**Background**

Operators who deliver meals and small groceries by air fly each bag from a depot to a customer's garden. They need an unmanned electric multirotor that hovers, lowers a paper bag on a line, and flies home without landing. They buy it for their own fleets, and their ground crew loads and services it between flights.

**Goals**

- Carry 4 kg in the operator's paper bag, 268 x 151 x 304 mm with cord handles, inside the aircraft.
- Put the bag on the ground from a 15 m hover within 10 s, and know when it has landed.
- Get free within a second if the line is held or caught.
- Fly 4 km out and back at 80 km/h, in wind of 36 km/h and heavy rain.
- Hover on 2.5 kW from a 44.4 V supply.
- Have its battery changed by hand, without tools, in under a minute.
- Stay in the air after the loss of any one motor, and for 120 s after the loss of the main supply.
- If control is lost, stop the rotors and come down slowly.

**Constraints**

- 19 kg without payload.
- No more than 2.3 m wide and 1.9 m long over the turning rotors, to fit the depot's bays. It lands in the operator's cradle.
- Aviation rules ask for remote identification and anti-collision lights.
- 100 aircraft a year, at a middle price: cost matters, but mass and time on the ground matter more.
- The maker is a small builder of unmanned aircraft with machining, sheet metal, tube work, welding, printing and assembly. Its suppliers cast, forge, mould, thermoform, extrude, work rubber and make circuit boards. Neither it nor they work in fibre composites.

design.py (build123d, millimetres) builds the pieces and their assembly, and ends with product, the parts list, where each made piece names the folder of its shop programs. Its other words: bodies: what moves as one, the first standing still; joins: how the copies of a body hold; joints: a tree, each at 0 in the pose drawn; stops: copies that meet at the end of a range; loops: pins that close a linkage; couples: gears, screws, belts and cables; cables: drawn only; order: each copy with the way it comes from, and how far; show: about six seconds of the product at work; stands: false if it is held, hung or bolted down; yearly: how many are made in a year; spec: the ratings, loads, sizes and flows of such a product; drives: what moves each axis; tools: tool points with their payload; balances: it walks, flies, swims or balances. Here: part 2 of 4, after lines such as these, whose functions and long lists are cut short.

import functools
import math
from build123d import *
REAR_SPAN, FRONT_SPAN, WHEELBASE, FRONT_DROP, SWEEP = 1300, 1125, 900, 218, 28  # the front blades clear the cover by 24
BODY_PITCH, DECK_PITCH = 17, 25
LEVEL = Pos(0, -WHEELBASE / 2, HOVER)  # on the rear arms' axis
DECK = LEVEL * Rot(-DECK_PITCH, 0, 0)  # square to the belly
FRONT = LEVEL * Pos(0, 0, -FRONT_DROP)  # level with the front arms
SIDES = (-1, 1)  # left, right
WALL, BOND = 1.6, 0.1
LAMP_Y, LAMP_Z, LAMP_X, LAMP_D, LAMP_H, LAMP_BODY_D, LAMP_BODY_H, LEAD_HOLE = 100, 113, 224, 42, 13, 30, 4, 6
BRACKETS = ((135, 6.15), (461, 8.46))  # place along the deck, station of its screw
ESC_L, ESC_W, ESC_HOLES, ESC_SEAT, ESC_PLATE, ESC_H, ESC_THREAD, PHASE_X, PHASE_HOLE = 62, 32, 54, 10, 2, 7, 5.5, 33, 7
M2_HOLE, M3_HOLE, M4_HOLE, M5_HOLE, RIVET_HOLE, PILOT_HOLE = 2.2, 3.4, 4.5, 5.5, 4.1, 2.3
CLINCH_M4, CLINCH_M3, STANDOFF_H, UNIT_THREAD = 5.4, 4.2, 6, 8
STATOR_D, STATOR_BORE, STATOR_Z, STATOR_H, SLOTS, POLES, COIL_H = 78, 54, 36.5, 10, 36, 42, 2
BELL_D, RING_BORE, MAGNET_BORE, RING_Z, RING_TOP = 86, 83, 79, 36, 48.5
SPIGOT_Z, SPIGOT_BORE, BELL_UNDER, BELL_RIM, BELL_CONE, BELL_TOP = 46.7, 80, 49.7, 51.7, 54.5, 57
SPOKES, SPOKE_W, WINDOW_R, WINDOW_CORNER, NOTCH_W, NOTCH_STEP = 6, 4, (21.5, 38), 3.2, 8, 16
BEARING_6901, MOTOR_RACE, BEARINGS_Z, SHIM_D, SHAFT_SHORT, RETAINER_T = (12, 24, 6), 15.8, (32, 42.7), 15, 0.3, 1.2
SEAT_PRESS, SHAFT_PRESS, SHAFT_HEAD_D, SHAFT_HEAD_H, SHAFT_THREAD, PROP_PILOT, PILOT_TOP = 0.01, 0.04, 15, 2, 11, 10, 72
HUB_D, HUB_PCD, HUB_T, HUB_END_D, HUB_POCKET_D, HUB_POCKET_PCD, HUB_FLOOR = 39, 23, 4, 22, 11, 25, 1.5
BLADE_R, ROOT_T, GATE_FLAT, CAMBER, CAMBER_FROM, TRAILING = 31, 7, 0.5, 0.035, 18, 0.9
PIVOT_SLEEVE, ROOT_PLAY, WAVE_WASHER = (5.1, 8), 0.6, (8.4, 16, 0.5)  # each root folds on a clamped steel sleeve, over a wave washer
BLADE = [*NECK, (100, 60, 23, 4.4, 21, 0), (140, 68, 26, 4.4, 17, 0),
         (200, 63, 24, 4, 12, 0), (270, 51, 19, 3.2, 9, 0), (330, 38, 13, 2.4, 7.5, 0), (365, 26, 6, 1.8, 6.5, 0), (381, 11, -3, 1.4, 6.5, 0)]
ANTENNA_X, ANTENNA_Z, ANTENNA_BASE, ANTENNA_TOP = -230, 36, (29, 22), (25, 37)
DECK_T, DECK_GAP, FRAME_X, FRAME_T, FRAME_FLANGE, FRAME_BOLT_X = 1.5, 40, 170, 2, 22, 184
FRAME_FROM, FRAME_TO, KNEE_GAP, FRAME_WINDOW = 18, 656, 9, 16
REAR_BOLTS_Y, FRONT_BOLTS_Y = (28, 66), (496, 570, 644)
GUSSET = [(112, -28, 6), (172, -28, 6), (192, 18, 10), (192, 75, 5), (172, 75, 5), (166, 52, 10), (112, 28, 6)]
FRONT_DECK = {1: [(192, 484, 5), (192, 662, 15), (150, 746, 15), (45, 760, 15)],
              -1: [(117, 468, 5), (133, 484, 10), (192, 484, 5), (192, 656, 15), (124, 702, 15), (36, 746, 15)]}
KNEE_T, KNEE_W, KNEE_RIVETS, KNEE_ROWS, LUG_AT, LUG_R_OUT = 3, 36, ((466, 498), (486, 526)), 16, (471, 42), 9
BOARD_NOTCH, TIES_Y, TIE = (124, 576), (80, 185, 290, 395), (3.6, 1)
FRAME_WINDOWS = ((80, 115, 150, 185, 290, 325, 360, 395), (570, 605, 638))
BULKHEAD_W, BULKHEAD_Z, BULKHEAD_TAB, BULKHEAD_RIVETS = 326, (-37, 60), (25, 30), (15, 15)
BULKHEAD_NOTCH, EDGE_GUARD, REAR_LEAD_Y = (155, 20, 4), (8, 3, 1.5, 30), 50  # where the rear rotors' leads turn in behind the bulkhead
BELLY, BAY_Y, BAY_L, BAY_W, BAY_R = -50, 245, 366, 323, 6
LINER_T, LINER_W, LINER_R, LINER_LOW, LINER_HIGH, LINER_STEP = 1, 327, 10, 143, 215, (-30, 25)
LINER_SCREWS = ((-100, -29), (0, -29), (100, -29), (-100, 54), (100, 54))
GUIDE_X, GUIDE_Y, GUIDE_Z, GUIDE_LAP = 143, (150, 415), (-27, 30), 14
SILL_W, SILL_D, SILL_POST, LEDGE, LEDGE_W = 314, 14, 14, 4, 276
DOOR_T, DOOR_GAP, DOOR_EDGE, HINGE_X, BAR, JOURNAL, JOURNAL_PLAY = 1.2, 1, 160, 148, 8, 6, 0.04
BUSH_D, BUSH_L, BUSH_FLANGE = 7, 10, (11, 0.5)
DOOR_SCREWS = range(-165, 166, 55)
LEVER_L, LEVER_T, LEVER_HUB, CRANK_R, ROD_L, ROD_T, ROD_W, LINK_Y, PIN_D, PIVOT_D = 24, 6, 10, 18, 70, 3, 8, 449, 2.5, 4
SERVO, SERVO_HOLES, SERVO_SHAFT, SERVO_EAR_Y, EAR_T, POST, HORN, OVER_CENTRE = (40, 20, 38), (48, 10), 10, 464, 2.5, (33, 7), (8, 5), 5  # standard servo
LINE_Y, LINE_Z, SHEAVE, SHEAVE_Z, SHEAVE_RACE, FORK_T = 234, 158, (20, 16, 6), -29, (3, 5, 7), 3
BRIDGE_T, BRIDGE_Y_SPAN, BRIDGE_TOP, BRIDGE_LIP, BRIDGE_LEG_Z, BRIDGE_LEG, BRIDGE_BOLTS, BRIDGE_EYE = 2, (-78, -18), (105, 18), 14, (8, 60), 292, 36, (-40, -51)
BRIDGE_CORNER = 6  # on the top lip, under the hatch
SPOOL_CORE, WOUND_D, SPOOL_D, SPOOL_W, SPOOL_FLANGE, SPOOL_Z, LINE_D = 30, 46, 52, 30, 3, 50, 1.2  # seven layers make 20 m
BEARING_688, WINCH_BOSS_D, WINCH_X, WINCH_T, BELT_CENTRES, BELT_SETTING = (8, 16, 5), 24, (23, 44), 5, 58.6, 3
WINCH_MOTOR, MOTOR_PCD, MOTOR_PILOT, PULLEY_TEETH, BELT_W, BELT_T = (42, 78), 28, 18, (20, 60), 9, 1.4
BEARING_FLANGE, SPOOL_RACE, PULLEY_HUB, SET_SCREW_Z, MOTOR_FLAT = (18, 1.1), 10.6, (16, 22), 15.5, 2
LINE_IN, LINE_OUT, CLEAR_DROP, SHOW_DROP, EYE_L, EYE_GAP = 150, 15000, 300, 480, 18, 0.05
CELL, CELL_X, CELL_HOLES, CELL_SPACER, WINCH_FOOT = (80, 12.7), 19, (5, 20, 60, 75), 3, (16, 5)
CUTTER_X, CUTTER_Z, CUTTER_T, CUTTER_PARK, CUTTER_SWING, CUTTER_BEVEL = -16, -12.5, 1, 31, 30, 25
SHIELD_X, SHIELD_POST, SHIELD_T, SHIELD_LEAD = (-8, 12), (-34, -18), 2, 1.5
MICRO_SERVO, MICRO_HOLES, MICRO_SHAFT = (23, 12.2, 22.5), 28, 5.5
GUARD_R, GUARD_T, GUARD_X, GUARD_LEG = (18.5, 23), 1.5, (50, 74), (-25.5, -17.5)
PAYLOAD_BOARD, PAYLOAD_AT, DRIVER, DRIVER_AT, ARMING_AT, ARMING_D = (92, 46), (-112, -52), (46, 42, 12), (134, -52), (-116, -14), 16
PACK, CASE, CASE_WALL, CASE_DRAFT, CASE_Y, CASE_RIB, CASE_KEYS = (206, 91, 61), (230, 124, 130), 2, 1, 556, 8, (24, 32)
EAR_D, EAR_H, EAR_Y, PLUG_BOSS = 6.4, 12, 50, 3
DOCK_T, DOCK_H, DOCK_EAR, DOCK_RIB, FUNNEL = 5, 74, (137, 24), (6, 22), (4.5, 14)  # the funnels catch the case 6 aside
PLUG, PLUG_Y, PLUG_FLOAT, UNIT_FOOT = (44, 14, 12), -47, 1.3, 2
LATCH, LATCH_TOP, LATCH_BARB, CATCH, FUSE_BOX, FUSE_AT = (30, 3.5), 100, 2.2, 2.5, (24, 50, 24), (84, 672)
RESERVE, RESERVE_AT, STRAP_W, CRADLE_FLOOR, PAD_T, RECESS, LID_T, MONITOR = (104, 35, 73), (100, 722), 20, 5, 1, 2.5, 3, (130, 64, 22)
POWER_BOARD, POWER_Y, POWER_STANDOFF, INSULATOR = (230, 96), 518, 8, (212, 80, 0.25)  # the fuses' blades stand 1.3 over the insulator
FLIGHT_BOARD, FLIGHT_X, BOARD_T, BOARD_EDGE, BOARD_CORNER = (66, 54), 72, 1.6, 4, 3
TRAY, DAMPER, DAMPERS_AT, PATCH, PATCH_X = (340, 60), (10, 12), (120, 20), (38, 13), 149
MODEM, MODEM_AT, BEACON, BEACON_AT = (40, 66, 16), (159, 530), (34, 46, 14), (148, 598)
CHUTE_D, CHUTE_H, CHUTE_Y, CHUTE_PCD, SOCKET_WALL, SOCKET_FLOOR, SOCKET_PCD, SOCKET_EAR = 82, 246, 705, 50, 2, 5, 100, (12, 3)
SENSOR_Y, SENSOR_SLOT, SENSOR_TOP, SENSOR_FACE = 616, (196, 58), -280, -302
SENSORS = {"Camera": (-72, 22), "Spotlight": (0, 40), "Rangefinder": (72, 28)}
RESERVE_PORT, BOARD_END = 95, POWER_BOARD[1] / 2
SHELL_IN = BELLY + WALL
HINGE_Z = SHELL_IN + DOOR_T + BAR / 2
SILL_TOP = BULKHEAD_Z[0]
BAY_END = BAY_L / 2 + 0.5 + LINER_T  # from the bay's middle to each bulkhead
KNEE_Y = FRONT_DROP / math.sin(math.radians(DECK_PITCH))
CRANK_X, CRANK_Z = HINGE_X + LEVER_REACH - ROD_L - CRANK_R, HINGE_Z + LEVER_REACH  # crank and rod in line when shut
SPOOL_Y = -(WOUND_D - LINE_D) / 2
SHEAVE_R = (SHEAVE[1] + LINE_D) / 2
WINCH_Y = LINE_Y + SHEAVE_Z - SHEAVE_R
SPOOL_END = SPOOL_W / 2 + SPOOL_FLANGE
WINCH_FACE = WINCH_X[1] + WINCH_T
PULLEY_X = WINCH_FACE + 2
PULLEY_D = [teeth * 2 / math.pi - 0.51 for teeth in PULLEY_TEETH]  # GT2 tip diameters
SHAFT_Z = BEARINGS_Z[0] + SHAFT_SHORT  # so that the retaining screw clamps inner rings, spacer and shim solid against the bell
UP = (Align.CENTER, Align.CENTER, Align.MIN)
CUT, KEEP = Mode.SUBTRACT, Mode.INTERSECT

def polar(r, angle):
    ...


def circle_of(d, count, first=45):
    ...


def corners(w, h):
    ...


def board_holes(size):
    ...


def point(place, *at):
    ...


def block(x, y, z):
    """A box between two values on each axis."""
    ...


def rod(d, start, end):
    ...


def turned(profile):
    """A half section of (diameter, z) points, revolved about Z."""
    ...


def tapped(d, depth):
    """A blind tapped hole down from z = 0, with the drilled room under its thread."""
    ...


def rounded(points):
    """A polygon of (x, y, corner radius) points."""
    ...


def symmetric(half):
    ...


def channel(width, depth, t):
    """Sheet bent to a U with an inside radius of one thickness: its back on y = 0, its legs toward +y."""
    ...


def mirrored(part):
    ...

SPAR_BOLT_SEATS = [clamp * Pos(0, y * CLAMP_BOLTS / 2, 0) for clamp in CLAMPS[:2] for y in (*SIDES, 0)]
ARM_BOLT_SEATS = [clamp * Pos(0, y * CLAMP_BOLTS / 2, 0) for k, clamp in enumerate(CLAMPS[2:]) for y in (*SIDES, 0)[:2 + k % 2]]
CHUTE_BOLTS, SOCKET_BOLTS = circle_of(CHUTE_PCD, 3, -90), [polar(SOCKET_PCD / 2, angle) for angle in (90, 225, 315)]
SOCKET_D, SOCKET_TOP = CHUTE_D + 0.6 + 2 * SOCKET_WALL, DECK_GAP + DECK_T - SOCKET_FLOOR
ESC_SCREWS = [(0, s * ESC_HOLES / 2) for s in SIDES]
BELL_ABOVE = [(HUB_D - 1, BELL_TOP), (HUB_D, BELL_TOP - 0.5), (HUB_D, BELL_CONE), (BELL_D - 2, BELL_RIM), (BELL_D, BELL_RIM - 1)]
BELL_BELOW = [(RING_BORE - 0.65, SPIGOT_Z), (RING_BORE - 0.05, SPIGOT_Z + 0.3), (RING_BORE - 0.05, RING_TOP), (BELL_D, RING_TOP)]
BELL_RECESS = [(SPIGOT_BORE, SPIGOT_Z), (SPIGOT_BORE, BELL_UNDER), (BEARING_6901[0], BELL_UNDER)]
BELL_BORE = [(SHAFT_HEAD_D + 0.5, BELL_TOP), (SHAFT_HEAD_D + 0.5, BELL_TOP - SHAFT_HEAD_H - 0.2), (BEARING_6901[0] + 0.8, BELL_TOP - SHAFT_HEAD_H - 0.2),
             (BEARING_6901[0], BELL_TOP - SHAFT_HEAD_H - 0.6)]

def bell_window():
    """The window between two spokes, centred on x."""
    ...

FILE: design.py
def make_motor_bell():
    with BuildPart() as bell:
        add(turned(BELL_ABOVE + BELL_BELOW[::-1] + BELL_RECESS + BELL_BORE[::-1]))
        with BuildSketch(Plane.XY.offset(SPIGOT_Z)):
            with PolarLocations(0, SPOKES):
                add(bell_window())
        extrude(amount=BELL_TOP, mode=CUT)
        with BuildSketch(Plane.XY.offset(BELL_UNDER)):
            for step in (-NOTCH_STEP, 0, NOTCH_STEP):
                with PolarLocations(RING_BORE / 2, SPOKES, step):
                    Rectangle(6, NOTCH_W)
        extrude(amount=-BELL_TOP, mode=CUT)
        with Locations(*circle_of(HUB_PCD, 4)):
            Hole(3 / 2)
    return bell.part


HEAD_Z = BELL_TOP - SHAFT_HEAD_H - 0.2
SHAFT_BELOW = [(BEARING_6901[0] - 0.8, SHAFT_Z), (BEARING_6901[0], SHAFT_Z + 0.4), (BEARING_6901[0], BELL_UNDER),
               (BEARING_6901[0] + SHAFT_PRESS, BELL_UNDER + 0.3), (BEARING_6901[0] + SHAFT_PRESS, HEAD_Z), (SHAFT_HEAD_D, HEAD_Z)]
SHAFT_ABOVE = [(PROP_PILOT - 1.04, PILOT_TOP), (PROP_PILOT - 0.04, PILOT_TOP - 0.5), (PROP_PILOT - 0.04, HEAD_Z + SHAFT_HEAD_H), (SHAFT_HEAD_D, HEAD_Z + SHAFT_HEAD_H)]


def make_motor_shaft():
    with BuildPart() as shaft:
        add(turned([(0, SHAFT_Z)] + SHAFT_BELOW + SHAFT_ABOVE[::-1] + [(0, PILOT_TOP)]))
        with Locations(Pos(0, 0, SHAFT_Z) * Rot(180, 0, 0)):
            add(tapped(5, SHAFT_THREAD), mode=CUT)
    return shaft.part


def hub_outline():
    """Two round ends, tangent to the round middle."""
    lean = math.degrees(math.acos((HUB_D - HUB_END_D) / 2 / BLADE_R))
    (x0, y0), (x1, y1) = polar(HUB_D / 2, lean), polar(HUB_END_D / 2, lean)
    with BuildSketch() as plate:
        with BuildLine():
            for s in SIDES:
                ThreePointArc((x0, s * y0), (0, s * HUB_D / 2), (-x0, s * y0))
                ThreePointArc((s * (BLADE_R + x1), y1), (s * (BLADE_R + HUB_END_D / 2), 0), (s * (BLADE_R + x1), -y1))
                for t in SIDES:
                    Line((s * x0, t * y0), (s * (BLADE_R + x1), t * y1))
        make_face()
    return plate.face()


def make_blade_clamp():
    """Two alike hold a pair of blades: the first one's boss stands on the bell, the second's between the roots."""
    with BuildPart() as clamp:
        Cylinder(HUB_D / 2, ROOT_T, align=UP)
        extrude(Plane.XY.offset(ROOT_T) * hub_outline(), amount=HUB_T, dir=(0, 0, 1))
        Hole(PROP_PILOT / 2)
        with Locations(*circle_of(HUB_PCD, 4)):
            Hole(M3_HOLE / 2)
        with GridLocations(2 * BLADE_R, 0, 2, 1):
            Hole(5 / 2 + 0.05)
        with Locations(*circle_of(HUB_POCKET_PCD, 4, 0)):
            Cylinder(HUB_POCKET_D / 2, ROOT_T + HUB_T - HUB_FLOOR, align=UP, mode=CUT)
    return clamp.part


def blade_point(row, s, side=0):
    """At the share s of a row's chord: on the camber line, or on its upper (1) or lower (-1) face."""
    radius, chord, ahead, thickness, angle, full = row
    bulge = 2.969 * math.sqrt(s) - 1.26 * s - 3.516 * s**2 + 2.843 * s**3 - 1.036 * s**4
    aerofoil = (thickness - 0.3 * TRAILING) * bulge + TRAILING * s
    oval = thickness * math.sqrt(1 - (2 * s - 1) ** 6) + TRAILING * s**12
    camber = 4 * CAMBER * (1 - full) * max(chord - CAMBER_FROM, 0) * s * (1 - s)
    y, z = ahead - chord * s, camber + side * (full * oval + (1 - full) * aerofoil) / 2
    c, n = polar(1, angle)
    return Vector(radius - BLADE_R, y * c - z * n, y * n + z * c)


@functools.cache
def make_anticlockwise_blade():
    """Blades are paired by weight, and each rotor is balanced with its blades on."""
    shares, sections = [math.sin(k * math.pi / 24) ** 2 for k in range(13)], []
    for row in BLADE:
        points = [blade_point(row, s, 1) for s in shares[:0:-1]] + [blade_point(row, s, -1) for s in shares]
        sections.append(Wire([Edge.make_spline(points, parameters=list(range(len(points)))), Edge.make_line(points[-1], points[0])]))
    with BuildPart() as blade:
        add(Solid.make_loft(sections))
        with BuildSketch():
            Circle(HUB_END_D / 2)
        extrude(amount=(ROOT_T - ROOT_PLAY) / 2, both=True, taper=2)
        split(bisect_by=Plane.YZ.offset(GATE_FLAT - HUB_END_D / 2))
        Hole(PIVOT_SLEEVE[1] / 2 + 0.05)
    return blade.part


def make_clockwise_blade():
    with BuildPart() as blade:
        add(make_anticlockwise_blade().mirror(Plane.XZ))
    return blade.part


# ---------------------------------------------------------------- Frame

FRONT_IN_DECK = DECK.inverse() * FRONT
WINCH = LEVEL * Pos(0, WINCH_Y, LINE_Z) * Rot(90, 0, 0)
BRIDGE_Y = (WINCH_Y + sum(BRIDGE_LEG_Z) / 2) / math.cos(math.radians(DECK_PITCH))  # where the bridge's legs cross the side frames
BRIDGE_SEATS = [(BRIDGE_Y + s * BRIDGE_BOLTS / 2, 0) for s in SIDES]
BULKHEAD_SEATS = [(BAY_Y + e * (BAY_END + BULKHEAD_RIVETS[0]), s * BULKHEAD_RIVETS[1] / 2) for e in SIDES for s in SIDES]
FRAME_SEATS = [*(Pos(0, y, 0) for y in REAR_BOLTS_Y), *(FRONT_IN_DECK * Pos(0, y, 0) for y in FRONT_BOLTS_Y)]
BRACKET_SEATS = [Pos(0, y, 0) for y, _ in BRACKETS]
KNEE_SEATS = [point(frame, 0, y, s * KNEE_ROWS / 2) for frame, ys in zip((Pos(), FRONT_IN_DECK), KNEE_RIVETS) for y in ys for s in SIDES]
KNEE_EYE = point(FRONT_IN_DECK, 0, *LUG_AT)


@functools.cache
def make_right_side_frame():
    """A channel with a knee: it slopes along the bay, and runs level between the front decks. In DECK."""
    section = Plane((FRAME_X, 0, 0), x_dir=(0, 0, 1), z_dir=(0, 1, 0)) * channel(DECK_GAP, FRAME_FLANGE, FRAME_T)
    level_from, web = FRONT_DROP / math.tan(math.radians(DECK_PITCH)) + KNEE_GAP, DECK_GAP / 2 - 2 * FRAME_T
    knee = [Vector(FRAME_X, KNEE_Y - KNEE_GAP, z) for z in (web, -web)] + [point(FRONT_IN_DECK, FRAME_X, level_from, z) for z in (-web, web)]
    mitre = Vector(FRAME_X, KNEE_Y + web * math.tan(math.radians(DECK_PITCH / 2)), -web)
    windows = [*(Vector(0, y, 0) for y in FRAME_WINDOWS[0]), *(point(FRONT_IN_DECK, 0, y, 0) for y in FRAME_WINDOWS[1])]
    with BuildPart() as frame:
        extrude(Pos(0, FRAME_FROM, 0) * section, amount=KNEE_Y - KNEE_GAP - FRAME_FROM, dir=(0, 1, 0))
        add(FRONT_IN_DECK * Solid.extrude(Pos(0, level_from, 0) * section, (0, FRAME_TO - level_from, 0)))
        extrude(Face(Wire.make_polygon([*knee[:2], mitre, *knee[2:]])), amount=FRAME_T, dir=(1, 0, 0))
        for d, places in ((FRAME_WINDOW, windows), (M4_HOLE, [Vector(0, *p) for p in BRIDGE_SEATS]), (RIVET_HOLE, [Vector(0, *p) for p in BULKHEAD_SEATS] + KNEE_SEATS)):
            add([rod(d, p, p + Vector(2 * FRAME_X, 0, 0)) for p in places], mode=CUT)
        for d, seats, z in ((CLINCH_M4, FRAME_SEATS + BRACKET_SEATS, DECK_GAP), (RIVET_HOLE, FRAME_SEATS, -DECK_GAP)):
            add([rod(d, point(seat, FRAME_BOLT_X, 0, 0), point(seat, FRAME_BOLT_X, 0, z)) for seat in seats], mode=CUT)
    return frame.part


def make_left_side_frame():
    return mirrored(make_right_side_frame())


def plate(face, t, holes=(), windows=()):
    """A flat piece on z = 0. holes: (diameter, places); windows: (x, y, width, height, corner radius)."""
    with BuildPart() as flat:
        with BuildSketch():
            add(face)
            for d, places in holes:
                with Locations(*places):
                    Circle(d / 2, mode=CUT)
            for x, y, w, h, r in windows:
                with Locations((x, y)):
                    RectangleRounded(w, h, r, mode=CUT)
        extrude(amount=t)
    return flat.part


def panel(size, r):
    return rounded([(x * size[0] / 2, y * size[1] / 2, r) for x, y in ((-1, -1), (1, -1), (1, 1), (-1, 1))])


def both_sides(places):
    return [(s * x, y) for s in SIDES for x, y in places]


def seen_in(frame, places):
    return [tuple((frame.inverse() * place).position)[:2] for place in places]


DAMPERS = corners(2 * DAMPERS_AT[0], 2 * DAMPERS_AT[1])
POWER_HOLES = [(x, POWER_Y + y) for x, y in board_holes(POWER_BOARD) + both_sides([(44, POWER_BOARD[1] / 2 - BOARD_EDGE), (30, BOARD_EDGE - POWER_BOARD[1] / 2)])]
DOCK_BOLTS = both_sides([(DOCK_EAR[0] - 6, PLUG_Y - 3), (84, 36)])
UNIT_SCREWS = [(s * at[0], at[1] + e * (size[1] / 2 - 8)) for at, size in ((MODEM_AT, MODEM), (BEACON_AT, BEACON), (FUSE_AT, FUSE_BOX)) for s in SIDES for e in SIDES]
CRADLE_SCREWS = [(s * RESERVE_AT[0] + e * 32, RESERVE_AT[1]) for s in SIDES for e in SIDES]


def make_knee_plate():
    """Riveted across the gap in a side frame's flanges. Its lug takes a front leg of the parachute's bridle. Its x and y are DECK's y and z."""
    half, ends, mitre = KNEE_W / 2, (KNEE_RIVETS[0][0] - 9, KNEE_RIVETS[1][1] + 9), KNEE_W / 2 * math.tan(math.radians(DECK_PITCH / 2))
    ahead = [(ends[1], -half, 5), (ends[1], half, 5), *((LUG_AT[0] + LUG_R_OUT, z, r) for z, r in ((half, 1.5), (LUG_AT[1] + LUG_R_OUT, LUG_R_OUT - 1))),
             (LUG_AT[0] - LUG_R_OUT, LUG_AT[1] + LUG_R_OUT, LUG_R_OUT - 1)]
    heel = (LUG_AT[0] - LUG_R_OUT - half * math.sin(math.radians(DECK_PITCH))) / math.cos(math.radians(DECK_PITCH))
    outline = [(heel, half, 6), (ends[0], half, 5), (ends[0], -half, 5), (KNEE_Y + mitre, -half, 20), *((*tuple(point(FRONT_IN_DECK, 0, y, z))[1:], r) for y, z, r in ahead)]
    return plate(rounded(outline), KNEE_T, [(RIVET_HOLE, [(p.Y, p.Z) for p in KNEE_SEATS]), (M4_HOLE, [(KNEE_EYE.Y, KNEE_EYE.Z)])])


def gusset(clamp_hole, frame_hole, dampers=()):
    """Joins a clamp of the rear spar to a side frame; turned over, it serves the other side."""
    holes = [(clamp_hole, seen_in(DECK, SPAR_BOLT_SEATS[3:])), (frame_hole, [(FRAME_BOLT_X, y) for y in REAR_BOLTS_Y]), *dampers]
    return plate(rounded(GUSSET), DECK_T, holes, [(137, 0, 26, 24, 8)])


def make_upper_gusset():
    return gusset(M4_HOLE, M4_HOLE, [(M3_HOLE, DAMPERS[2:])])


def make_lower_gusset():
    return gusset(CLINCH_M4, RIVET_HOLE)


def make_front_upper_deck():
    """The power board lifts out through its notch."""
    bolts = seen_in(FRONT, ARM_BOLT_SEATS) + both_sides([(FRAME_BOLT_X, y) for y in FRONT_BOLTS_Y])
    holes = [(M4_HOLE, bolts), (CLINCH_M4, [(x, CASE_Y + y) for x, y in DOCK_BOLTS]), (CLINCH_M3, UNIT_SCREWS + CRADLE_SCREWS + [(x, CHUTE_Y + y) for x, y in SOCKET_BOLTS]),
             (SOCKET_D + 0.6, [(0, CHUTE_Y)]), (10, both_sides([MODEM_AT, BEACON_AT]))]
    notch = [(*BOARD_NOTCH, 8), (BOARD_NOTCH[0], FRONT_DECK[1][0][1], 4)]
    return plate(symmetric(notch + FRONT_DECK[1]), DECK_T, holes, [(s * RESERVE_PORT, 622, 22, 30, 10) for s in SIDES])


def make_front_lower_deck():
    holes = [(CLINCH_M4, seen_in(FRONT, ARM_BOLT_SEATS)), (RIVET_HOLE, both_sides([(FRAME_BOLT_X, y) for y in FRONT_BOLTS_Y])),
             (CLINCH_M3, POWER_HOLES), (CHUTE_PCD, [(0, CHUTE_Y)])]
    windows = [(s * x, y, w, h, 10) for s in SIDES for x, y, w, h in ((55, POWER_Y, 84, 64), (146, 556, 40, 104), (60, 588, 84, 28))]
    return plate(symmetric(FRONT_DECK[-1]), DECK_T, holes, windows)


def make_bulkhead():
    """Its face toward the bay lies on y = 0; the tabs point to +y. Its top corners are notched for the rotors' leads."""
    side, (low, high), (edge, floor, r) = BULKHEAD_W / 2, BULKHEAD_Z, BULKHEAD_NOTCH
    with BuildPart() as bulkhead:
        extrude(channel(2 * FRAME_X, BULKHEAD_TAB[0], DECK_T), amount=BULKHEAD_TAB[1] / 2, both=True)
        with BuildSketch(Plane.XZ):
            add(symmetric([(side, low, 6), (side, floor, 2), (edge, floor, r), (edge, high, 6)]))
        extrude(amount=-DECK_T)
        with BuildSketch(Plane.XZ):
            with Locations((0, 13)), GridLocations(102, 0, 3, 1):
                RectangleRounded(88, 60, 14)
            with Locations(*LINER_SCREWS[:3]):
                Circle(M3_HOLE / 2)
            with Locations(*LINER_SCREWS[3:]):
                Circle(CLINCH_M3 / 2)
        extrude(amount=-DECK_T, mode=CUT)
        with Locations(*(Pos(0, BULKHEAD_RIVETS[0], s * BULKHEAD_RIVETS[1] / 2) * Rot(0, 90, 0) for s in SIDES)):
            Hole(RIVET_HOLE / 2)
    return bulkhead.part


# ---------------------------------------------------------------- Bay and doors

def make_bay_liner():
    """One strip, bent hot round four corners, with its ends meeting in the rear wall."""
    with BuildPart() as liner:
        with BuildSketch(Plane.XY.offset(SILL_TOP)):
            RectangleRounded(LINER_W, 2 * BAY_END, LINER_R + LINER_T)
            RectangleRounded(LINER_W - 2 * LINER_T, 2 * (BAY_END - LINER_T), LINER_R, mode=CUT)
            with Locations((LINER_W / 6, -BAY_END)):
                Rectangle(1, 4 * LINER_T, mode=CUT)
        extrude(amount=LINER_HIGH - SILL_TOP)
        with BuildSketch(Plane.YZ):
            Polygon((-BAY_L, LINER_LOW), (LINER_STEP[0], LINER_LOW), (LINER_STEP[1], LINER_HIGH), (-BAY_L, LINER_HIGH), align=None)
        extrude(amount=LINER_W, both=True, mode=CUT)
        with BuildSketch(Plane.XZ):
            with Locations(*LINER_SCREWS):
                Circle(M3_HOLE / 2)
        extrude(amount=BAY_L, both=True, mode=CUT)
    return liner.part


def make_bay_guide():
    """A ramp, bonded on each side of the liner, which keeps the bag clear of the hinge bars; its lower edge stands on the wall."""
    wall, (low, high), t = LINER_W / 2 - LINER_T - BOND, GUIDE_Z, LINER_T
    with BuildPart() as guide:
        with BuildSketch(Plane.XZ):
            with BuildLine():
                FilletPolyline((wall - t / 2, high + GUIDE_LAP), (wall - t / 2, high), (GUIDE_X - 1, low), (wall, low), radius=3 * t)
                offset(amount=t / 2, side=Side.BOTH, kind=Kind.INTERSECTION)
            make_face()
        extrude(amount=(GUIDE_Y[1] - GUIDE_Y[0]) / 2, both=True)
        add(block((0, wall), (-BAY_L, BAY_L), (low - t, high + GUIDE_LAP)), mode=KEEP)
    return guide.part


def sill():
    """Across one end of the opening, whose edge lies on y = 0: it carries the hinge bushes, and stops the doors."""
    behind = BAY_END - BAY_L / 2 + DECK_T
    with BuildPart() as bar:
        add(block((-SILL_W / 2, SILL_W / 2), (0, SILL_D), (SHELL_IN + BOND, SILL_TOP)))
        with BuildSketch(Plane.YZ):  # the ledge is ramped, so that the bag slides off it
            Polygon((-LEDGE, SHELL_IN + DOOR_T), (0, SHELL_IN + DOOR_T), (0, SILL_TOP), (-LEDGE, SHELL_IN + DOOR_T + 1), align=None)
        extrude(amount=LEDGE_W / 2, both=True)
        add([block((s * 12, s * 88), (behind, SILL_D - 2), (SHELL_IN + 2, SILL_TOP)) for s in SIDES], mode=CUT)
        for x, z in LINER_SCREWS[:3]:
            add(block((x - SILL_POST / 2, x + SILL_POST / 2), (behind, SILL_D), (SILL_TOP, z + 6)))
            add(rod(PILOT_HOLE, (x, behind, z), (x, SILL_D, z)), mode=CUT)
        add([rod(BUSH_D, (s * HINGE_X, 0, HINGE_Z), (s * HINGE_X, SILL_D, HINGE_Z)) for s in SIDES], mode=CUT)
    return bar.part


def make_rear_sill():
    return sill()


SILL_Y = BAY_Y + BAY_L / 2

SERVO_SCREWS = [(CRANK_X - SERVO_SHAFT + x, CRANK_Z + z) for x, z in corners(*SERVO_HOLES)]


def make_front_sill():
    """With the posts for the two door servos, and the stops on which their cranks rest past centre."""
    face, middle = SERVO_EAR_Y - SILL_Y, CRANK_X - SERVO_SHAFT
    flank = [Vector(CRANK_X, CRANK_Z) + Vector(r, -HORN[0] / 2).rotate(Axis.Z, -OVER_CENTRE) for r in (CRANK_R - 7, CRANK_R + 1)]
    stop = [*((p.X, p.Y) for p in flank), *((p.X, SHELL_IN + 5) for p in flank[::-1])]
    with BuildPart() as bar:
        add(sill())
        for s in SIDES:
            add(block((s * (middle - POST[0]), s * (middle + POST[0])), (SILL_D, face), (SHELL_IN + BOND, SHELL_IN + 6)))
            for e in SIDES:
                add(block((s * (middle + e * (SERVO[0] / 2 + 0.3)), s * (middle + e * POST[0])), (face - POST[1], face), (SHELL_IN + 6, CRANK_Z + SERVO[1] / 2)))
            add([rod(PILOT_HOLE, (s * x, face - POST[1], z), (s * x, face, z)) for x, z in SERVO_SCREWS], mode=CUT)
            extrude(Face(Wire.make_polygon([(s * x, LINK_Y - SILL_Y + 0.5, z) for x, z in stop])), amount=HORN[1], dir=(0, 1, 0))
    return bar.part


def make_door_leaf():
    """From the hinge line at x = 0; it points to -x."""
    inner, outer, end = DOOR_GAP - HINGE_X, DOOR_EDGE - HINGE_X, BAY_L / 2 - DOOR_GAP
    leaf = rounded([(inner, -end, 2), (outer, -end, BAY_R - 1), (outer, end, BAY_R - 1), (inner, end, 2)])
    return plate(leaf, DOOR_T, [(M3_HOLE, [(0, y) for y in DOOR_SCREWS])])


BAR_END = BAY_L / 2 - DOOR_GAP
BAR_TIPS = (-BAY_L / 2 - BUSH_L - 1, LINK_Y - BAY_Y + LEVER_T + 1)
BAR_PIN_Y = LINK_Y - BAY_Y + LEVER_T / 2


def make_hinge_bar():
    with BuildPart() as bar:
        Box(BAR, 2 * BAR_END, BAR)
        add(rod(JOURNAL - JOURNAL_PLAY, (0, BAR_TIPS[0], 0), (0, BAR_TIPS[1], 0)))
        chamfer([bar.edges().sort_by(Axis.Y)[k] for k in (0, -1)], 0.4)
        with Locations(*((0, y) for y in DOOR_SCREWS)):
            Hole(3 / 2)
        with Locations((0, BAR_PIN_Y)):
            Hole(PIN_D / 2)
    return bar.part


def make_door_lever():
    with BuildPart() as lever:
        with BuildSketch():
            SlotCenterPoint((LEVER_L / 2, 0), (0, 0), LEVER_HUB)
            Circle(JOURNAL / 2, mode=CUT)
            with Locations((LEVER_L, 0)):
                Circle(3 / 2, mode=CUT)
        extrude(amount=LEVER_T / 2, both=True)
        add(rod(PIN_D, polar(LEVER_HUB, 45), polar(LEVER_HUB, 225)), mode=CUT)
    return lever.part


# ---------------------------------------------------------------- Winch and cutter

LEG_SEATS = [point(WINCH.inverse() * DECK, 0, *seat) for seat in BRIDGE_SEATS]
PAYLOAD_HOLES = board_holes((PAYLOAD_BOARD[0], PAYLOAD_BOARD[1] - 12))
PAYLOAD_POSTS = [(PAYLOAD_AT[0] + x, PAYLOAD_AT[1] + y) for x, y in PAYLOAD_HOLES]
MICRO_SCREWS = [(CUTTER_X, s * MICRO_HOLES / 2 - MICRO_SHAFT) for s in SIDES]
DRIVER_SCREWS = [(DRIVER_AT[0] + s * (DRIVER[0] / 2 - 8), DRIVER_AT[1]) for s in SIDES]
GUARD_SCREWS = [(x, sum(GUARD_LEG) / 2) for x in (GUARD_X[0] + 6, GUARD_X[1] - 6)]
SHIELD_SCREWS = [(x, sum(SHIELD_POST) / 2) for x in (SHIELD_X[0] + 5, SHIELD_X[1] - 5)]
FOOT_Z = CELL_SPACER + CELL[1]
MOTOR_Y = SPOOL_Y - BELT_CENTRES
MOTOR_SCREWS = [(MOTOR_Y + y, SPOOL_Z + z) for y, z in circle_of(MOTOR_PCD, 4)]


def make_winch_bridge():
    """An upright plate under the crown. Its ends are bent forward, and run down as legs; they take the rear legs of the parachute's bridle.
    Its top edge is bent aft over the load cell, and carries the line's pull from the cell's foot to the sheave."""
    (low, high), (near, far), (half, top), flat = BRIDGE_Y_SPAN, BRIDGE_LEG_Z, BRIDGE_TOP, FRAME_X - 10
    edge, root, reach = low - 3 * BRIDGE_T, top - 2 * BRIDGE_T, BRIDGE_LIP - BRIDGE_T
    with BuildPart() as bridge:
        extrude(Plane((0, low, 0), x_dir=(1, 0, 0), z_dir=(0, 1, 0)) * channel(2 * FRAME_X, near, BRIDGE_T), amount=high - low, dir=(0, 1, 0))
        extrude(symmetric([(flat, high, 0), (half, root, 0)]), amount=BRIDGE_T, dir=(0, 0, -1))
        top_lip = rounded([(root, -BRIDGE_T, 0), (top, -BRIDGE_T, 2 * BRIDGE_T), (top, reach, 0), (top - BRIDGE_T, reach, 0), (top - BRIDGE_T, 0, BRIDGE_T), (root, 0, 0)])
        extrude(Plane.YZ * top_lip, amount=half, both=True)
        fillet(bridge.edges().filter_by(Axis.Y).group_by(Axis.Z)[-1], BRIDGE_CORNER)
        lip = rounded([(low, 0, 0), (edge, 0, 2 * BRIDGE_T), (edge, -BRIDGE_LIP, 0), (edge + BRIDGE_T, -BRIDGE_LIP, 0), (edge + BRIDGE_T, -BRIDGE_T, BRIDGE_T), (low, -BRIDGE_T, 0)])
        extrude(Plane.YZ * lip, amount=flat, both=True)
        with BuildSketch(Plane.YZ.offset(-FRAME_X), Plane.YZ.offset(FRAME_X - BRIDGE_T)):
            add(rounded([(high, -near, 0), (high, -far, 8), (-BRIDGE_LEG, -far, 5), (-BRIDGE_LEG + 22, -near, 5)]))
            with Locations(*((p.Y, p.Z) for p in LEG_SEATS)):
                Circle(CLINCH_M4 / 2, mode=CUT)
            with Locations(BRIDGE_EYE):
                Circle(M4_HOLE / 2, mode=CUT)
            with Locations((-165, -(near + far) / 2)):
                SlotOverall(140, 22, mode=CUT)
        extrude(amount=BRIDGE_T)
        with BuildSketch():
            for d, places in ((6.2, [(0, 0)]), (M5_HOLE, [(CELL_X + x, 0) for x in CELL_HOLES[2:]]), (M3_HOLE, DRIVER_SCREWS + GUARD_SCREWS + SHIELD_SCREWS),
                              (CLINCH_M3, PAYLOAD_POSTS), (M2_HOLE, MICRO_SCREWS), (ARMING_D + 0.3, [ARMING_AT])):
                with Locations(*places):
                    Circle(d / 2)
            with Locations((CUTTER_X, -MICRO_SHAFT)):
                Rectangle(MICRO_SERVO[1] + 0.4, MICRO_SERVO[0] + 0.4)
            with Locations(PAYLOAD_AT, (-20, -56), (60, -56)):
                SlotOverall(66, 26)
        extrude(amount=-BRIDGE_T, mode=CUT)
    return bridge.part


def make_cell_spacer():
    return plate(panel((26, CELL[1]), 2), CELL_SPACER, [(M5_HOLE, [(s * (CELL_HOLES[3] - CELL_HOLES[2]) / 2, 0) for s in SIDES])])


def winch_outline():
    """In (y, z): round the motor, over the spool's boss and down to the foot."""
    r, half, top = WINCH_MOTOR[0] / 2, WINCH_FOOT[0] / 2, SPOOL_Z + WINCH_MOTOR[0] / 2
    return rounded([(half, FOOT_Z, 1), (half, SPOOL_Z - 10, 12), (SPOOL_Y + 10, top, 16), (MOTOR_Y - r, top, r - 1),
                    (MOTOR_Y - r, SPOOL_Z - r, r - 1), (-half - 22, SPOOL_Z - r, 10), (-half, FOOT_Z, 1)])


def winch_foot():
    return rounded([(y * WINCH_FOOT[0] / 2, FOOT_Z + z, 1) for y, z in ((-1, 0), (1, 0), (1, WINCH_FOOT[1]), (-1, WINCH_FOOT[1]))])


def make_winch_frame():
    """Stands on the load cell's free end, and carries motor and spool. The motor slides in slots to tension the belt."""
    with BuildPart() as frame:
        extrude(Plane.YZ.offset(WINCH_X[1]) * winch_outline(), amount=WINCH_T)
        extrude(Plane.YZ.offset(CELL_X) * winch_foot(), amount=WINCH_X[1] - CELL_X)
        add(rod(WINCH_BOSS_D, (WINCH_X[0], SPOOL_Y, SPOOL_Z), (WINCH_X[1], SPOOL_Y, SPOOL_Z)))
        with BuildSketch(Plane.YZ):
            with Locations((SPOOL_Y, SPOOL_Z)):
                Circle((BEARING_688[1] - SEAT_PRESS) / 2)
            for d, places in ((MOTOR_PILOT, [(MOTOR_Y, SPOOL_Z)]), (M3_HOLE, MOTOR_SCREWS)):
                with Locations(*places):
                    SlotCenterToCenter(BELT_SETTING, d)
        extrude(amount=WINCH_FACE, mode=CUT)
        add([rod(M4_HOLE, (CELL_X + x, 0, 0), (CELL_X + x, 0, SPOOL_Z / 2)) for x in CELL_HOLES[:2]], mode=CUT)
    return frame.part


def make_belt_guard():
    """Stands on the bridge, clear of the weighed frame."""
    def loop(grow):
        lean = math.degrees(math.acos((GUARD_R[0] - GUARD_R[1]) / BELT_CENTRES))
        (y0, z0), (y1, z1) = (polar(r + grow, lean) for r in GUARD_R)
        with BuildSketch(mode=Mode.PRIVATE) as face:
            for y, r in zip((MOTOR_Y, SPOOL_Y), GUARD_R):
                with Locations((y, 0)):
                    Circle(r + grow)
            Polygon((MOTOR_Y + y0, -z0), (SPOOL_Y + y1, -z1), (SPOOL_Y + y1, z1), (MOTOR_Y + y0, z0), align=None)
        return Pos(GUARD_X[0], 0, SPOOL_Z) * (Plane.YZ * face.face())

    with BuildPart() as guard:
        extrude(loop(GUARD_T), amount=GUARD_X[1] - GUARD_X[0], dir=(1, 0, 0))
        add(block(GUARD_X, GUARD_LEG, (0, SPOOL_Z)))
        extrude(loop(0), amount=GUARD_X[1] - GUARD_X[0] - GUARD_T, dir=(1, 0, 0), mode=CUT)
        add([rod(PILOT_HOLE, (x, y, 0), (x, y, 10)) for x, y in GUARD_SCREWS], mode=CUT)
    return guard.part


DRIVE_PIN = (3, 16)
DRIVE_PIN_Z = 8 - SPOOL_END
SPOOL_PROFILE = [(SPOOL_D, -SPOOL_END), (SPOOL_D, -SPOOL_W / 2), (SPOOL_CORE, -SPOOL_W / 2), (SPOOL_CORE, SPOOL_W / 2), (SPOOL_D, SPOOL_W / 2), (SPOOL_D, SPOOL_END)]
SPOOL_BORE, SPOOL_SLOT, ANCHOR = 8.1, (18, 3.2), (1.5, 17)


def make_spool():
    """Wound on the ground and changed by hand, either way round. Until its slot has found the drive pin, it covers the nut's thread."""
    with BuildPart() as spool:
        add(turned([(SPOOL_BORE, -SPOOL_END), *SPOOL_PROFILE, (SPOOL_BORE, SPOOL_END)]))
        Box(*SPOOL_SLOT, 2 * SPOOL_END, mode=CUT)
        add(rod(ANCHOR[0], (0, ANCHOR[1], 0), (0, ANCHOR[1], SPOOL_END)), mode=CUT)
    return spool.part


COLLAR_END, SPINDLE_END, SPINDLE_THREAD = WINCH_X[0] - BEARING_FLANGE[1], PULLEY_X + 19, 14
SPINDLE_FLAT = (PULLEY_X + 11, 3.5)
SPINDLE_NOSE = [(4.8, -SPOOL_END - SPINDLE_THREAD), (6, 0.6 - SPOOL_END - SPINDLE_THREAD), (6, 1 - SPOOL_END), (4.6, 1 - SPOOL_END), (4.6, 3 - SPOOL_END),
                (7.2, 3 - SPOOL_END), (BEARING_688[0], 3.4 - SPOOL_END), (BEARING_688[0], SPOOL_END), (12, SPOOL_END)]
SPINDLE_TAIL = [(7.2, SPINDLE_END), (BEARING_688[0], SPINDLE_END - 0.4), (BEARING_688[0], COLLAR_END), (10.4, COLLAR_END), (12, COLLAR_END - 0.8)]


def make_spool_shaft():
    with BuildPart() as shaft:
        add(turned([(0, SPINDLE_NOSE[0][1]), *SPINDLE_NOSE, *SPINDLE_TAIL[::-1], (0, SPINDLE_END)]))
        add(block((SPINDLE_FLAT[1], 6), (-6, 6), (SPINDLE_FLAT[0], SPINDLE_END)), mode=CUT)
        add(rod(DRIVE_PIN[0], (-6, 0, DRIVE_PIN_Z), (6, 0, DRIVE_PIN_Z)), mode=CUT)
    return shaft.part


KNIFE = [(-17, -5, 4), (22, -5, 2), (22, 4, 0), (10, 4, 0), (10, 6, 1), (-17, 6, 4)]  # the edge lies along y = 4
KNIFE_SCREWS = [(0, 0), (-12, 0)]


def make_cutter_blade():
    """Its flat top shears against the line's eye; the underside is bevelled."""
    edge, run = KNIFE[2][1], CUTTER_T / math.tan(math.radians(CUTTER_BEVEL))
    with BuildPart() as blade:
        add(plate(rounded(KNIFE), CUTTER_T, [(M2_HOLE, KNIFE_SCREWS)]))
        with BuildSketch(Plane.YZ.offset(KNIFE[3][0])):
            Polygon((edge - run, 0), (edge, 0), (edge, CUTTER_T), align=None)
        extrude(amount=KNIFE[2][0], mode=CUT)
    return blade.part


def make_blade_shield():
    """Stands on the bridge. Its floor reaches past the parked edge, and keeps fingers off it; its fork holds the sheave, with a bar that keeps the line on."""
    floor, (x0, x1) = CUTTER_Z - CUTTER_T - 1, SHIELD_X
    c, n = polar(1, CUTTER_PARK)
    y0, y1 = ((KNIFE[2][1] + SHIELD_LEAD - n * (x - CUTTER_X)) / c for x in SHIELD_X)
    half, reach = SHEAVE_RACE[2] / 2, SHEAVE[0] / 2 + 1
    keeper = Vector(-SHEAVE_R, SHEAVE_Z) + Vector(polar(reach + 1, -45))
    with BuildPart() as shield:
        extrude(Plane.XY.offset(floor) * rounded([(x0, SHIELD_POST[0], 0), (x1, SHIELD_POST[0], 0), (x1, y1, 2), (x0, y0, 2)]), amount=SHIELD_T, dir=(0, 0, -1))
        add(block(SHIELD_X, SHIELD_POST, (floor, -BRIDGE_T)))
        with BuildSketch(Plane.YZ.offset(-half - FORK_T), Plane.YZ.offset(half)):
            add(rounded([(SHIELD_POST[0] + 3, floor - 1, 0), (-SHEAVE_R - 7, SHEAVE_Z - reach, 6), (reach - SHEAVE_R, SHEAVE_Z - reach, 3),
                         (reach - SHEAVE_R, SHEAVE_Z + 4, 4), (-SHEAVE_R, floor - 1, 0)]))
        extrude(amount=FORK_T)
        add(rod(3, (-half, keeper.X, keeper.Y), (half, keeper.X, keeper.Y)))
        add(rod(M3_HOLE, (x0, -SHEAVE_R, SHEAVE_Z), (x1, -SHEAVE_R, SHEAVE_Z)), mode=CUT)
        add([rod(PILOT_HOLE, (x, y, floor), (x, y, 0)) for x, y in SHIELD_SCREWS], mode=CUT)
    return shield.part


# ---------------------------------------------------------------- Batteries and avionics

CASE_RIBS = [(s * (CASE[0] + CASE_RIB) / 2, e * key) for s, key in zip(SIDES, CASE_KEYS) for e in SIDES]
PACK_FACE = CASE[1] / 2 - CASE_WALL - PACK[1] - 1.5
PACK_MIDDLES = [CASE_WALL + (k + 0.5) * PACK[2] for k in (0, 1)]
CATCH_Z = DOCK_H - 16
PLUG_SCREWS = [(s * (PLUG[0] / 2 + 6), PLUG_Y) for s in SIDES]


def case_end(z):
    """The case's half length at a height."""
    return CASE[0] / 2 + z * math.tan(math.radians(CASE_DRAFT))


CATCH_X = case_end(CATCH_Z) + CATCH
CASE_EARS = corners(2 * case_end(CASE[2]) + EAR_D - 2, 2 * EAR_Y)


def case_shape(out, floor=0):
    """A drafted tub with four flutes, grown by out."""
    grow = 2 * (case_end(CASE[2]) - case_end(0) + out)
    with BuildPart(mode=Mode.PRIVATE) as tub:
        for at, w, h, r in [((0, 0), *CASE[:2], 3), *(((x - math.copysign(4, x), y), CASE_RIB + 8, CASE_RIB, 2.5) for x, y in CASE_RIBS)]:
            with BuildSketch(Plane.XY.offset(CASE[2])):
                with Locations(at):
                    RectangleRounded(w + grow, h + grow, r + grow / 2)
            extrude(amount=floor - CASE[2], taper=CASE_DRAFT)
    return tub.part


def make_battery_case():
    """Its flutes stand differently at the two ends, so that it docks one way only."""
    with BuildPart() as case:
        add(case_shape(0))
        with BuildSketch(Plane.XY.offset(CASE[2])):
            with Locations(*CASE_EARS):
                Circle(EAR_D / 2)
        extrude(amount=-EAR_H, taper=CASE_DRAFT)
        with BuildSketch(Plane.XZ):
            Polygon((CATCH_X - CATCH - 1, CATCH_Z - 8), (CATCH_X, CATCH_Z - 2), (CATCH_X, CATCH_Z), (CATCH_X - CATCH - 1, CATCH_Z), align=None)
        extrude(amount=LATCH[0] / 2, both=True)
        hollow = case_shape(-CASE_WALL, CASE_WALL)
        add(hollow.fillet(0.4, hollow.edges().group_by(Axis.Z)[0]), mode=CUT)
        with BuildSketch(Plane.XY.offset(CASE_WALL)):  # stop for the cells
            with Locations((0, PACK_FACE - 1.7)):
                Rectangle(PACK[0] - 20, 1.4)
        extrude(amount=5, taper=CASE_DRAFT)
        with BuildSketch(), Locations((0, PLUG_Y)):
            RectangleRounded(PLUG[0] + 2 * PLUG_FLOAT, PLUG[1] + 2 * PLUG_FLOAT, 1)
        extrude(amount=CASE_WALL, mode=CUT)
        add([rod(PILOT_HOLE, (x, y, CASE[2] - 9), (x, y, CASE[2])) for x, y in CASE_EARS], mode=CUT)
    return case.part


def make_battery_lid():
    with BuildPart() as lid:
        with BuildSketch():
            add(Pos(0, 0, -CASE[2]) * case_shape(0).faces().sort_by(Axis.Z)[-1])
            with Locations(*CASE_EARS):
                Circle(EAR_D / 2 + 0.5)
                Circle(M3_HOLE / 2, mode=CUT)
            with GridLocations(24, -2 * PLUG_Y, 7, 2):  # vents
                SlotOverall(18, 2.5, mode=CUT)
        extrude(amount=LID_T)
        with BuildSketch(Plane.XZ.offset(-CASE[1] / 10)):  # handle, over the cells' middle
            add(rounded([(-62, 1, 0), (62, 1, 0), (56, 38, 12), (-56, 38, 12)]))
            add(rounded([(-50, 3, 0), (50, 3, 0), (47, 30, 8), (-47, 30, 8)]), mode=CUT)
        extrude(amount=7, both=True)
    return lid.part


def funnel(s, y, across, half):
    """A rectangle at the top of a rail, which widens and leans outward."""
    return Solid.make_loft([Wire.make_polygon([(s * (across[i] + grow), y + e * (half + grow), DOCK_H + z) for i, e in ((0, -1), (1, -1), (1, 1), (0, 1))])
                            for grow, z in ((0, 0), FUNNEL)])


def make_battery_dock():
    """The case slides down between its flared rails, which carry it; the plug floats. One hand holds the springy latch back,
    and the other lifts the battery. A rib behind the plug spans the deck's notch from ear to ear."""
    end, (ear_x, ear_w), rear = case_end(0), DOCK_EAR, PLUG_Y - PLUG[1] - 1
    inner, barb = CATCH_X + 0.3, CATCH_X - LATCH_BARB
    with BuildPart() as dock:
        for x, y in CASE_RIBS:
            s = math.copysign(1, x)
            add(block((s * (end + 2), s * (end + CASE_RIB + 5)), (y - CASE_RIB, y + CASE_RIB), (0, DOCK_H)))
            add(funnel(s, y, (end + 2, end + CASE_RIB + 5), CASE_RIB))
            add(funnel(s, y, (end - 4, case_end(DOCK_H) + CASE_RIB + 0.4), case_end(DOCK_H) - end + CASE_RIB / 2 + 0.4), mode=CUT)
        add(case_shape(0.4), mode=CUT)
        with BuildSketch():
            add(symmetric([(ear_x, rear, 4), (ear_x, rear + ear_w, 4), (end + CASE_RIB + 5, rear + ear_w + 10, 6), (end + CASE_RIB + 5, -PLUG_Y + 1, 5)]))
            with Locations((0, 2)):
                RectangleRounded(140, 56, 10, mode=CUT)
            with Locations((0, PLUG_Y)):
                Rectangle(PLUG[0] + 2 * PLUG_FLOAT, PLUG[1] + 2 * PLUG_FLOAT, mode=CUT)
        extrude(amount=-DOCK_T)
        with BuildSketch(Plane.XZ.offset(-rear)):
            add(symmetric([(BOARD_NOTCH[0] - 2, -DOCK_T, 0), (BOARD_NOTCH[0] - 2, -DOCK_T - 4, 0), (PLUG[0], -DOCK_T - DOCK_RIB[1], 0)]))
        extrude(amount=-DOCK_RIB[0])
        add([rod(8, (x, y, 0), (x, y, -DOCK_T - PLUG_BOSS)) for x, y in PLUG_SCREWS])
        with Locations(*PLUG_SCREWS):
            Hole(PILOT_HOLE / 2)
        with Locations(*DOCK_BOLTS):
            CounterBoreHole(M4_HOLE / 2, 4.2, RECESS)
        with BuildSketch(Plane.XZ):
            Polygon((inner, -1), (inner + LATCH[1] + 1.5, -1), (inner + LATCH[1], CATCH_Z), (inner + LATCH[1] + 10, LATCH_TOP), (inner + 10, LATCH_TOP),
                    (inner, CATCH_Z + 7), (barb, CATCH_Z + 1.3), (barb, CATCH_Z + 0.3), (inner, CATCH_Z + 0.3), align=None)
        extrude(amount=LATCH[0] / 2, both=True)
    return dock.part


def make_reserve_cradle():
    """The strap passes under its floor, between the two screws."""
    with BuildPart() as cradle:
        with BuildSketch():
            RectangleRounded(RESERVE[0] + 5, RESERVE[1] + 5, 2.5)
        extrude(amount=16)
        with BuildSketch(Plane.XY.offset(CRADLE_FLOOR)):
            Rectangle(RESERVE[0] + 1, RESERVE[1] + 1)
        extrude(amount=16, mode=CUT)
        add(block((-STRAP_W / 2 - 1, STRAP_W / 2 + 1), (-RESERVE[1], RESERVE[1]), (0, 2)), mode=CUT)
        with Locations((0, 0, CRADLE_FLOOR)), GridLocations(64, 0, 2, 1):
            CounterBoreHole(M3_HOLE / 2, 3.3, RECESS)
    return cradle.part


FLIGHT_HOLES = [(k * FLIGHT_X + x, y) for k in (-1, 0, 1) for x, y in board_holes(FLIGHT_BOARD)]
PATCH_SCREWS = [(s * PATCH_X, e * 10) for s in SIDES for e in SIDES]


def make_avionics_tray():
    holes = [(CLINCH_M3, FLIGHT_HOLES), (M3_HOLE, DAMPERS + PATCH_SCREWS)]
    return plate(panel(TRAY, 12), DECK_T, holes, [(k * FLIGHT_X, 0, 44, 34, 8) for k in (-1, 0, 1)])


def make_flight_computer():
    return plate(panel(FLIGHT_BOARD, BOARD_CORNER), BOARD_T, [(3.2, board_holes(FLIGHT_BOARD))])


def make_power_board():
    return plate(panel(POWER_BOARD, BOARD_CORNER), BOARD_T, [(3.2, [(x, y - POWER_Y) for x, y in POWER_HOLES])])


def make_payload_board():
    return plate(panel(PAYLOAD_BOARD, BOARD_CORNER), BOARD_T, [(3.2, PAYLOAD_HOLES)])


# ---------------------------------------------------------------- Bought parts

@functools.cache
def make_screw(kind, d, length):
    """ISO 4762 cap, ISO 7380 button, or pan head: its head bears on z = 0."""
    head, height = {"cap": ({2: 3.8, 3: 5.5, 4: 7, 5: 8.5}.get(d), d), "button": (1.9 * d, 0.55 * d), "pan": (5.5, 2.4)}[kind]
    crown = [(head, 0.9 * height), (0.9 * head, height)] if kind == "cap" else [(head, 0.15 * height), (0.9 * head, 0.45 * height), (0.55 * head, height)]
    tip = [(0.6, -length), (d, 2.3 - length)] if kind == "pan" else [(0.77 * d, -length), (d, 0.12 * d - length)]
    with BuildPart() as screw:
        add(turned([(0, -length), *tip, (d, 0), (head, 0), *crown, (0, height)]))
        with BuildSketch(Plane.XY.offset(height)):
            RegularPolygon(0.38 * d if kind == "cap" else 0.32 * d, 6, major_radius=False)
        extrude(amount=-0.55 * height, mode=CUT)
    return screw.part


def make_wafer_screw():
    """Its head is flat enough for the gap under the hatch."""
    return make_round((0, -5), (2.3, -5), (3, -4.65), (3, 0), (6, 0), (6, 0.8), (0, 0.8))


def make_nut(d, flats, height, collar=0.0):
    with BuildPart() as nut:
        with BuildSketch():
            RegularPolygon(flats / 2, 6, major_radius=False)
        extrude(amount=height)
        if collar:
            Cylinder(0.47 * flats, height + collar, align=UP)
        Hole(d / 2)
    return nut.part


def make_round(*profile):
    with BuildPart() as part:
        add(turned(profile))
    return part.part


def make_ring(bore, d, height, z=0.0):
    return make_round((bore, z), (d, z), (d, z + height), (bore, z + height))


def make_clinch_nut(d, shank, body, height):
    return make_round((d, -0.9), (shank, -0.9), (shank, 0), (body, 0), (body, height), (d, height))


def make_rivet(d, grip):
    return make_round((0, 0.6 * d), (d, 0.45 * d), (1.75 * d, 0), (d, 0), (d, -grip), (1.75 * d, -grip), (d, -grip - 0.45 * d), (0, -grip - 0.6 * d))


def make_stator():
    with BuildPart() as stator:
        with BuildSketch(Plane.XY.offset(STATOR_Z)):
            Circle(STATOR_D / 2)
            Circle(STATOR_BORE / 2, mode=CUT)
            with PolarLocations(STATOR_D / 2, SLOTS, 180 / SLOTS):
                Rectangle(3, 1.4, mode=CUT)
        extrude(amount=STATOR_H)
        with BuildSketch(Plane.XY.offset(STATOR_Z - COIL_H)):
            with PolarLocations(PHASE_X + 0.3, SLOTS):
                Rectangle(7.4, 4.6)
        extrude(amount=STATOR_H + 2 * COIL_H)
    return stator.part


def make_magnet_ring():
    with BuildPart() as ring:
        add(make_ring(RING_BORE, BELL_D, RING_TOP - RING_Z, RING_Z))
        with BuildSketch(Plane.XY.offset(STATOR_Z)):
            with PolarLocations(MAGNET_BORE / 2 + 1.1, POLES):
                Rectangle(2.2, 4.8)
        extrude(amount=STATOR_H)
    return ring.part


def make_speed_controller():
    with BuildPart() as esc:
        add(plate(panel((ESC_W, ESC_L), 8), ESC_PLATE, [(M3_HOLE, ESC_SCREWS)]))
        add(block((-ESC_W / 2, ESC_W / 2), (8 - ESC_L / 2, ESC_L / 2 - 8), (-ESC_H, 0)))
    return esc.part


def make_unit(face, height, holes, d=3):
    """A cased unit with tapped holes in its underside."""
    with BuildPart() as unit:
        extrude(face, amount=height, dir=(0, 0, 1))
        chamfer(unit.edges().group_by(Axis.Z)[-1], 1)
        with Locations(*holes):
            Cylinder(d / 2, UNIT_THREAD, align=UP, mode=CUT)
    return unit.part


def make_box_unit(size):
    return make_unit(panel(size, 3), size[2], unit_holes(size))


def make_deck_unit(size):
    """A cased unit that is screwed down from above, through two wells."""
    with BuildPart() as unit:
        extrude(panel(size, 3), amount=size[2])
        chamfer(unit.edges().group_by(Axis.Z)[-1], 1)
        with Locations(*((x, y, size[2]) for x, y in unit_holes(size))):
            CounterBoreHole(M3_HOLE / 2, 3.3, size[2] - UNIT_FOOT)
    return unit.part


def unit_holes(size):
    return [(0, s * (size[1] / 2 - 8)) if size[1] > size[0] else (s * (size[0] / 2 - 8), 0) for s in SIDES]


def disc(d):
    return Face(Wire.make_circle(d / 2))


def make_helix_antenna():
    with BuildPart() as antenna:
        add(make_unit(disc(ANTENNA_BASE[0]), ANTENNA_BASE[1], [(-10, 0), (10, 0)]))
        with Locations((0, 0, ANTENNA_BASE[1])):
            Cylinder(ANTENNA_TOP[0] / 2, ANTENNA_TOP[1], align=UP)
        fillet(antenna.edges().sort_by(Axis.Z)[-1], 1.5)
    return antenna.part


def make_lamp():
    r = (LAMP_D**2 / 4 + LAMP_H**2) / (2 * LAMP_H)
    with BuildPart() as lamp:
        with Locations((0, 0, LAMP_H - r)):
            Sphere(r)
        split(bisect_by=Plane.XY)
        add(rod(LAMP_BODY_D, (0, 0, 0), (0, 0, -LAMP_BODY_H)))
    return lamp.part


def make_sensor(name):
    d, face = SENSORS[name][1], SENSOR_FACE - SENSOR_TOP
    return make_round((0, face + 1), (d - 5, face + 1), (d - 4, face), (d, face), (d, 0), (d + 4, 0), (d + 4, 3), (d - 4, 3), (d - 4, 8), (0, 8))


def make_servo(size, holes, shaft, hole, ear):
    """Its shaft stands on the origin and points to -z; the ears bear on z = 0, ear behind the case's top."""
    with BuildPart() as servo:
        add(block((-shaft - size[0] / 2, size[0] / 2 - shaft), (-size[1] / 2, size[1] / 2), (-ear, size[2] - ear)))
        with BuildSketch():
            with Locations((-shaft, 0)):
                RectangleRounded(holes[0] + 2 * hole, size[1] - 1, 1.5)
                with Locations(*set(corners(*holes))):
                    Circle(hole / 2, mode=CUT)
        extrude(amount=EAR_T)
        add(rod(6, (0, 0, -ear), (0, 0, 4 - ear)), mode=CUT)
    return servo.part


def make_horn(reach, width, t, spline, d, holes):
    with BuildPart() as horn:
        with BuildSketch():
            SlotCenterPoint((reach / 2, 0), (0, 0), width)
        extrude(amount=t)
        Cylinder(5.9 / 2, t + spline, align=UP)
        with Locations(*holes):
            Cylinder(d / 2, t + (1.5 if d < 3 else 0), align=UP, mode=CUT)
    return horn.part


def make_turnbuckle():
    """Its length sets the shut door against the ledges."""
    with BuildPart() as link:
        with Locations((0, 0), (ROD_L, 0)):
            Cylinder(ROD_W / 2, ROD_T, align=UP)
        add(rod(ROD_T - 0.2, (0, 0, ROD_T / 2), (ROD_L, 0, ROD_T / 2)))
        with BuildSketch(Plane.YZ.offset(ROD_L - 12)):
            with Locations((0, ROD_T / 2)):
                RegularPolygon(2.75, 6, major_radius=False)
        extrude(amount=-17)
        with Locations((0, 0), (ROD_L, 0)):
            Hole(PIVOT_D / 2)
    return link.part


def make_hinge_bush():
    flange_d, flange = BUSH_FLANGE
    return make_round((JOURNAL, 0), (flange_d, 0), (flange_d, flange), (BUSH_D, flange), (BUSH_D, BUSH_L), (JOURNAL, BUSH_L))


def make_shoulder_screw():
    return make_round((0, -ROD_T - 5.2), (3, -ROD_T - 5.2), (3, -ROD_T - 0.2), (PIVOT_D - 0.05, -ROD_T - 0.2), (PIVOT_D - 0.05, 0), (7, 0), (7, 2.5), (0, 2.5))


def make_flanged_ring():
    (_, d, width), (flange_d, flange), bore = BEARING_688, BEARING_FLANGE, SPOOL_RACE + 0.2
    return make_round((bore, 0), (d, 0), (d, width - flange), (flange_d, width - flange), (flange_d, width), (bore, width))


def make_line_eye():
    """Threaded all along, so that two nuts set its nose against the blade."""
    return make_round((2, 0), (4.6, 0), (6, 0.7), (6, EYE_L), (3.5, EYE_L), (2, EYE_L - 1))


def make_sheave():
    (d, root, width), bore = SHEAVE, SHEAVE_RACE[1] + 0.2
    side = [(bore, width / 2), (d, width / 2), (d, width / 2 - 0.7), (root, LINE_D / 2)]
    return make_round(*side, *((d, -z) for d, z in side[::-1]))


def make_arming_plug():
    """A nut holds the socket in the bridge; the plug is pulled by its grip."""
    return make_round((0, -12), (ARMING_D - 1, -12), (ARMING_D, -11), (ARMING_D, 0), (20, 0), (20, 7), (12, 7), (12, 17), (16, 19), (16, 22), (0, 22))


def make_winch_motor():
    with BuildPart() as motor:
        add(turned([(0, -WINCH_MOTOR[1]), (WINCH_MOTOR[0] - 4, -WINCH_MOTOR[1]), (WINCH_MOTOR[0], 2 - WINCH_MOTOR[1]), (WINCH_MOTOR[0], 0),
                    (MOTOR_PILOT - 0.05, 0), (MOTOR_PILOT - 0.05, 2), (5.1, 2), (5.1, -20), (0, -20)]))
        add([rod(3, (x, y, 0), (x, y, -7)) for x, y in circle_of(MOTOR_PCD, 4)], mode=CUT)
    return motor.part


def make_motor_spindle():
    with BuildPart() as spindle:
        add(rod(5, (0, 0, -20), (0, 0, WINCH_T + 21)))
        add(block((MOTOR_FLAT, 3), (-3, 3), (WINCH_T + 13, WINCH_T + 21)), mode=CUT)
    return spindle.part


def make_pulley(k, bore):
    d, hub = PULLEY_D[k], PULLEY_HUB[k]
    with BuildPart() as pulley:
        add(turned([(bore, -0.9 * k), (bore + 2.4, -0.9 * k), (bore + 2.4, 0.01), (d + 4, 0.01), (d + 4, 1), (d, 1), (d, BELT_W + 2), (d + 4, BELT_W + 2),
                    (d + 4, BELT_W + 3), (hub, BELT_W + 3), (hub, 19), (bore, 19)]))
        add(rod(4, (0, 0, SET_SCREW_Z), (hub, 0, SET_SCREW_Z)), mode=CUT)
    return pulley.part
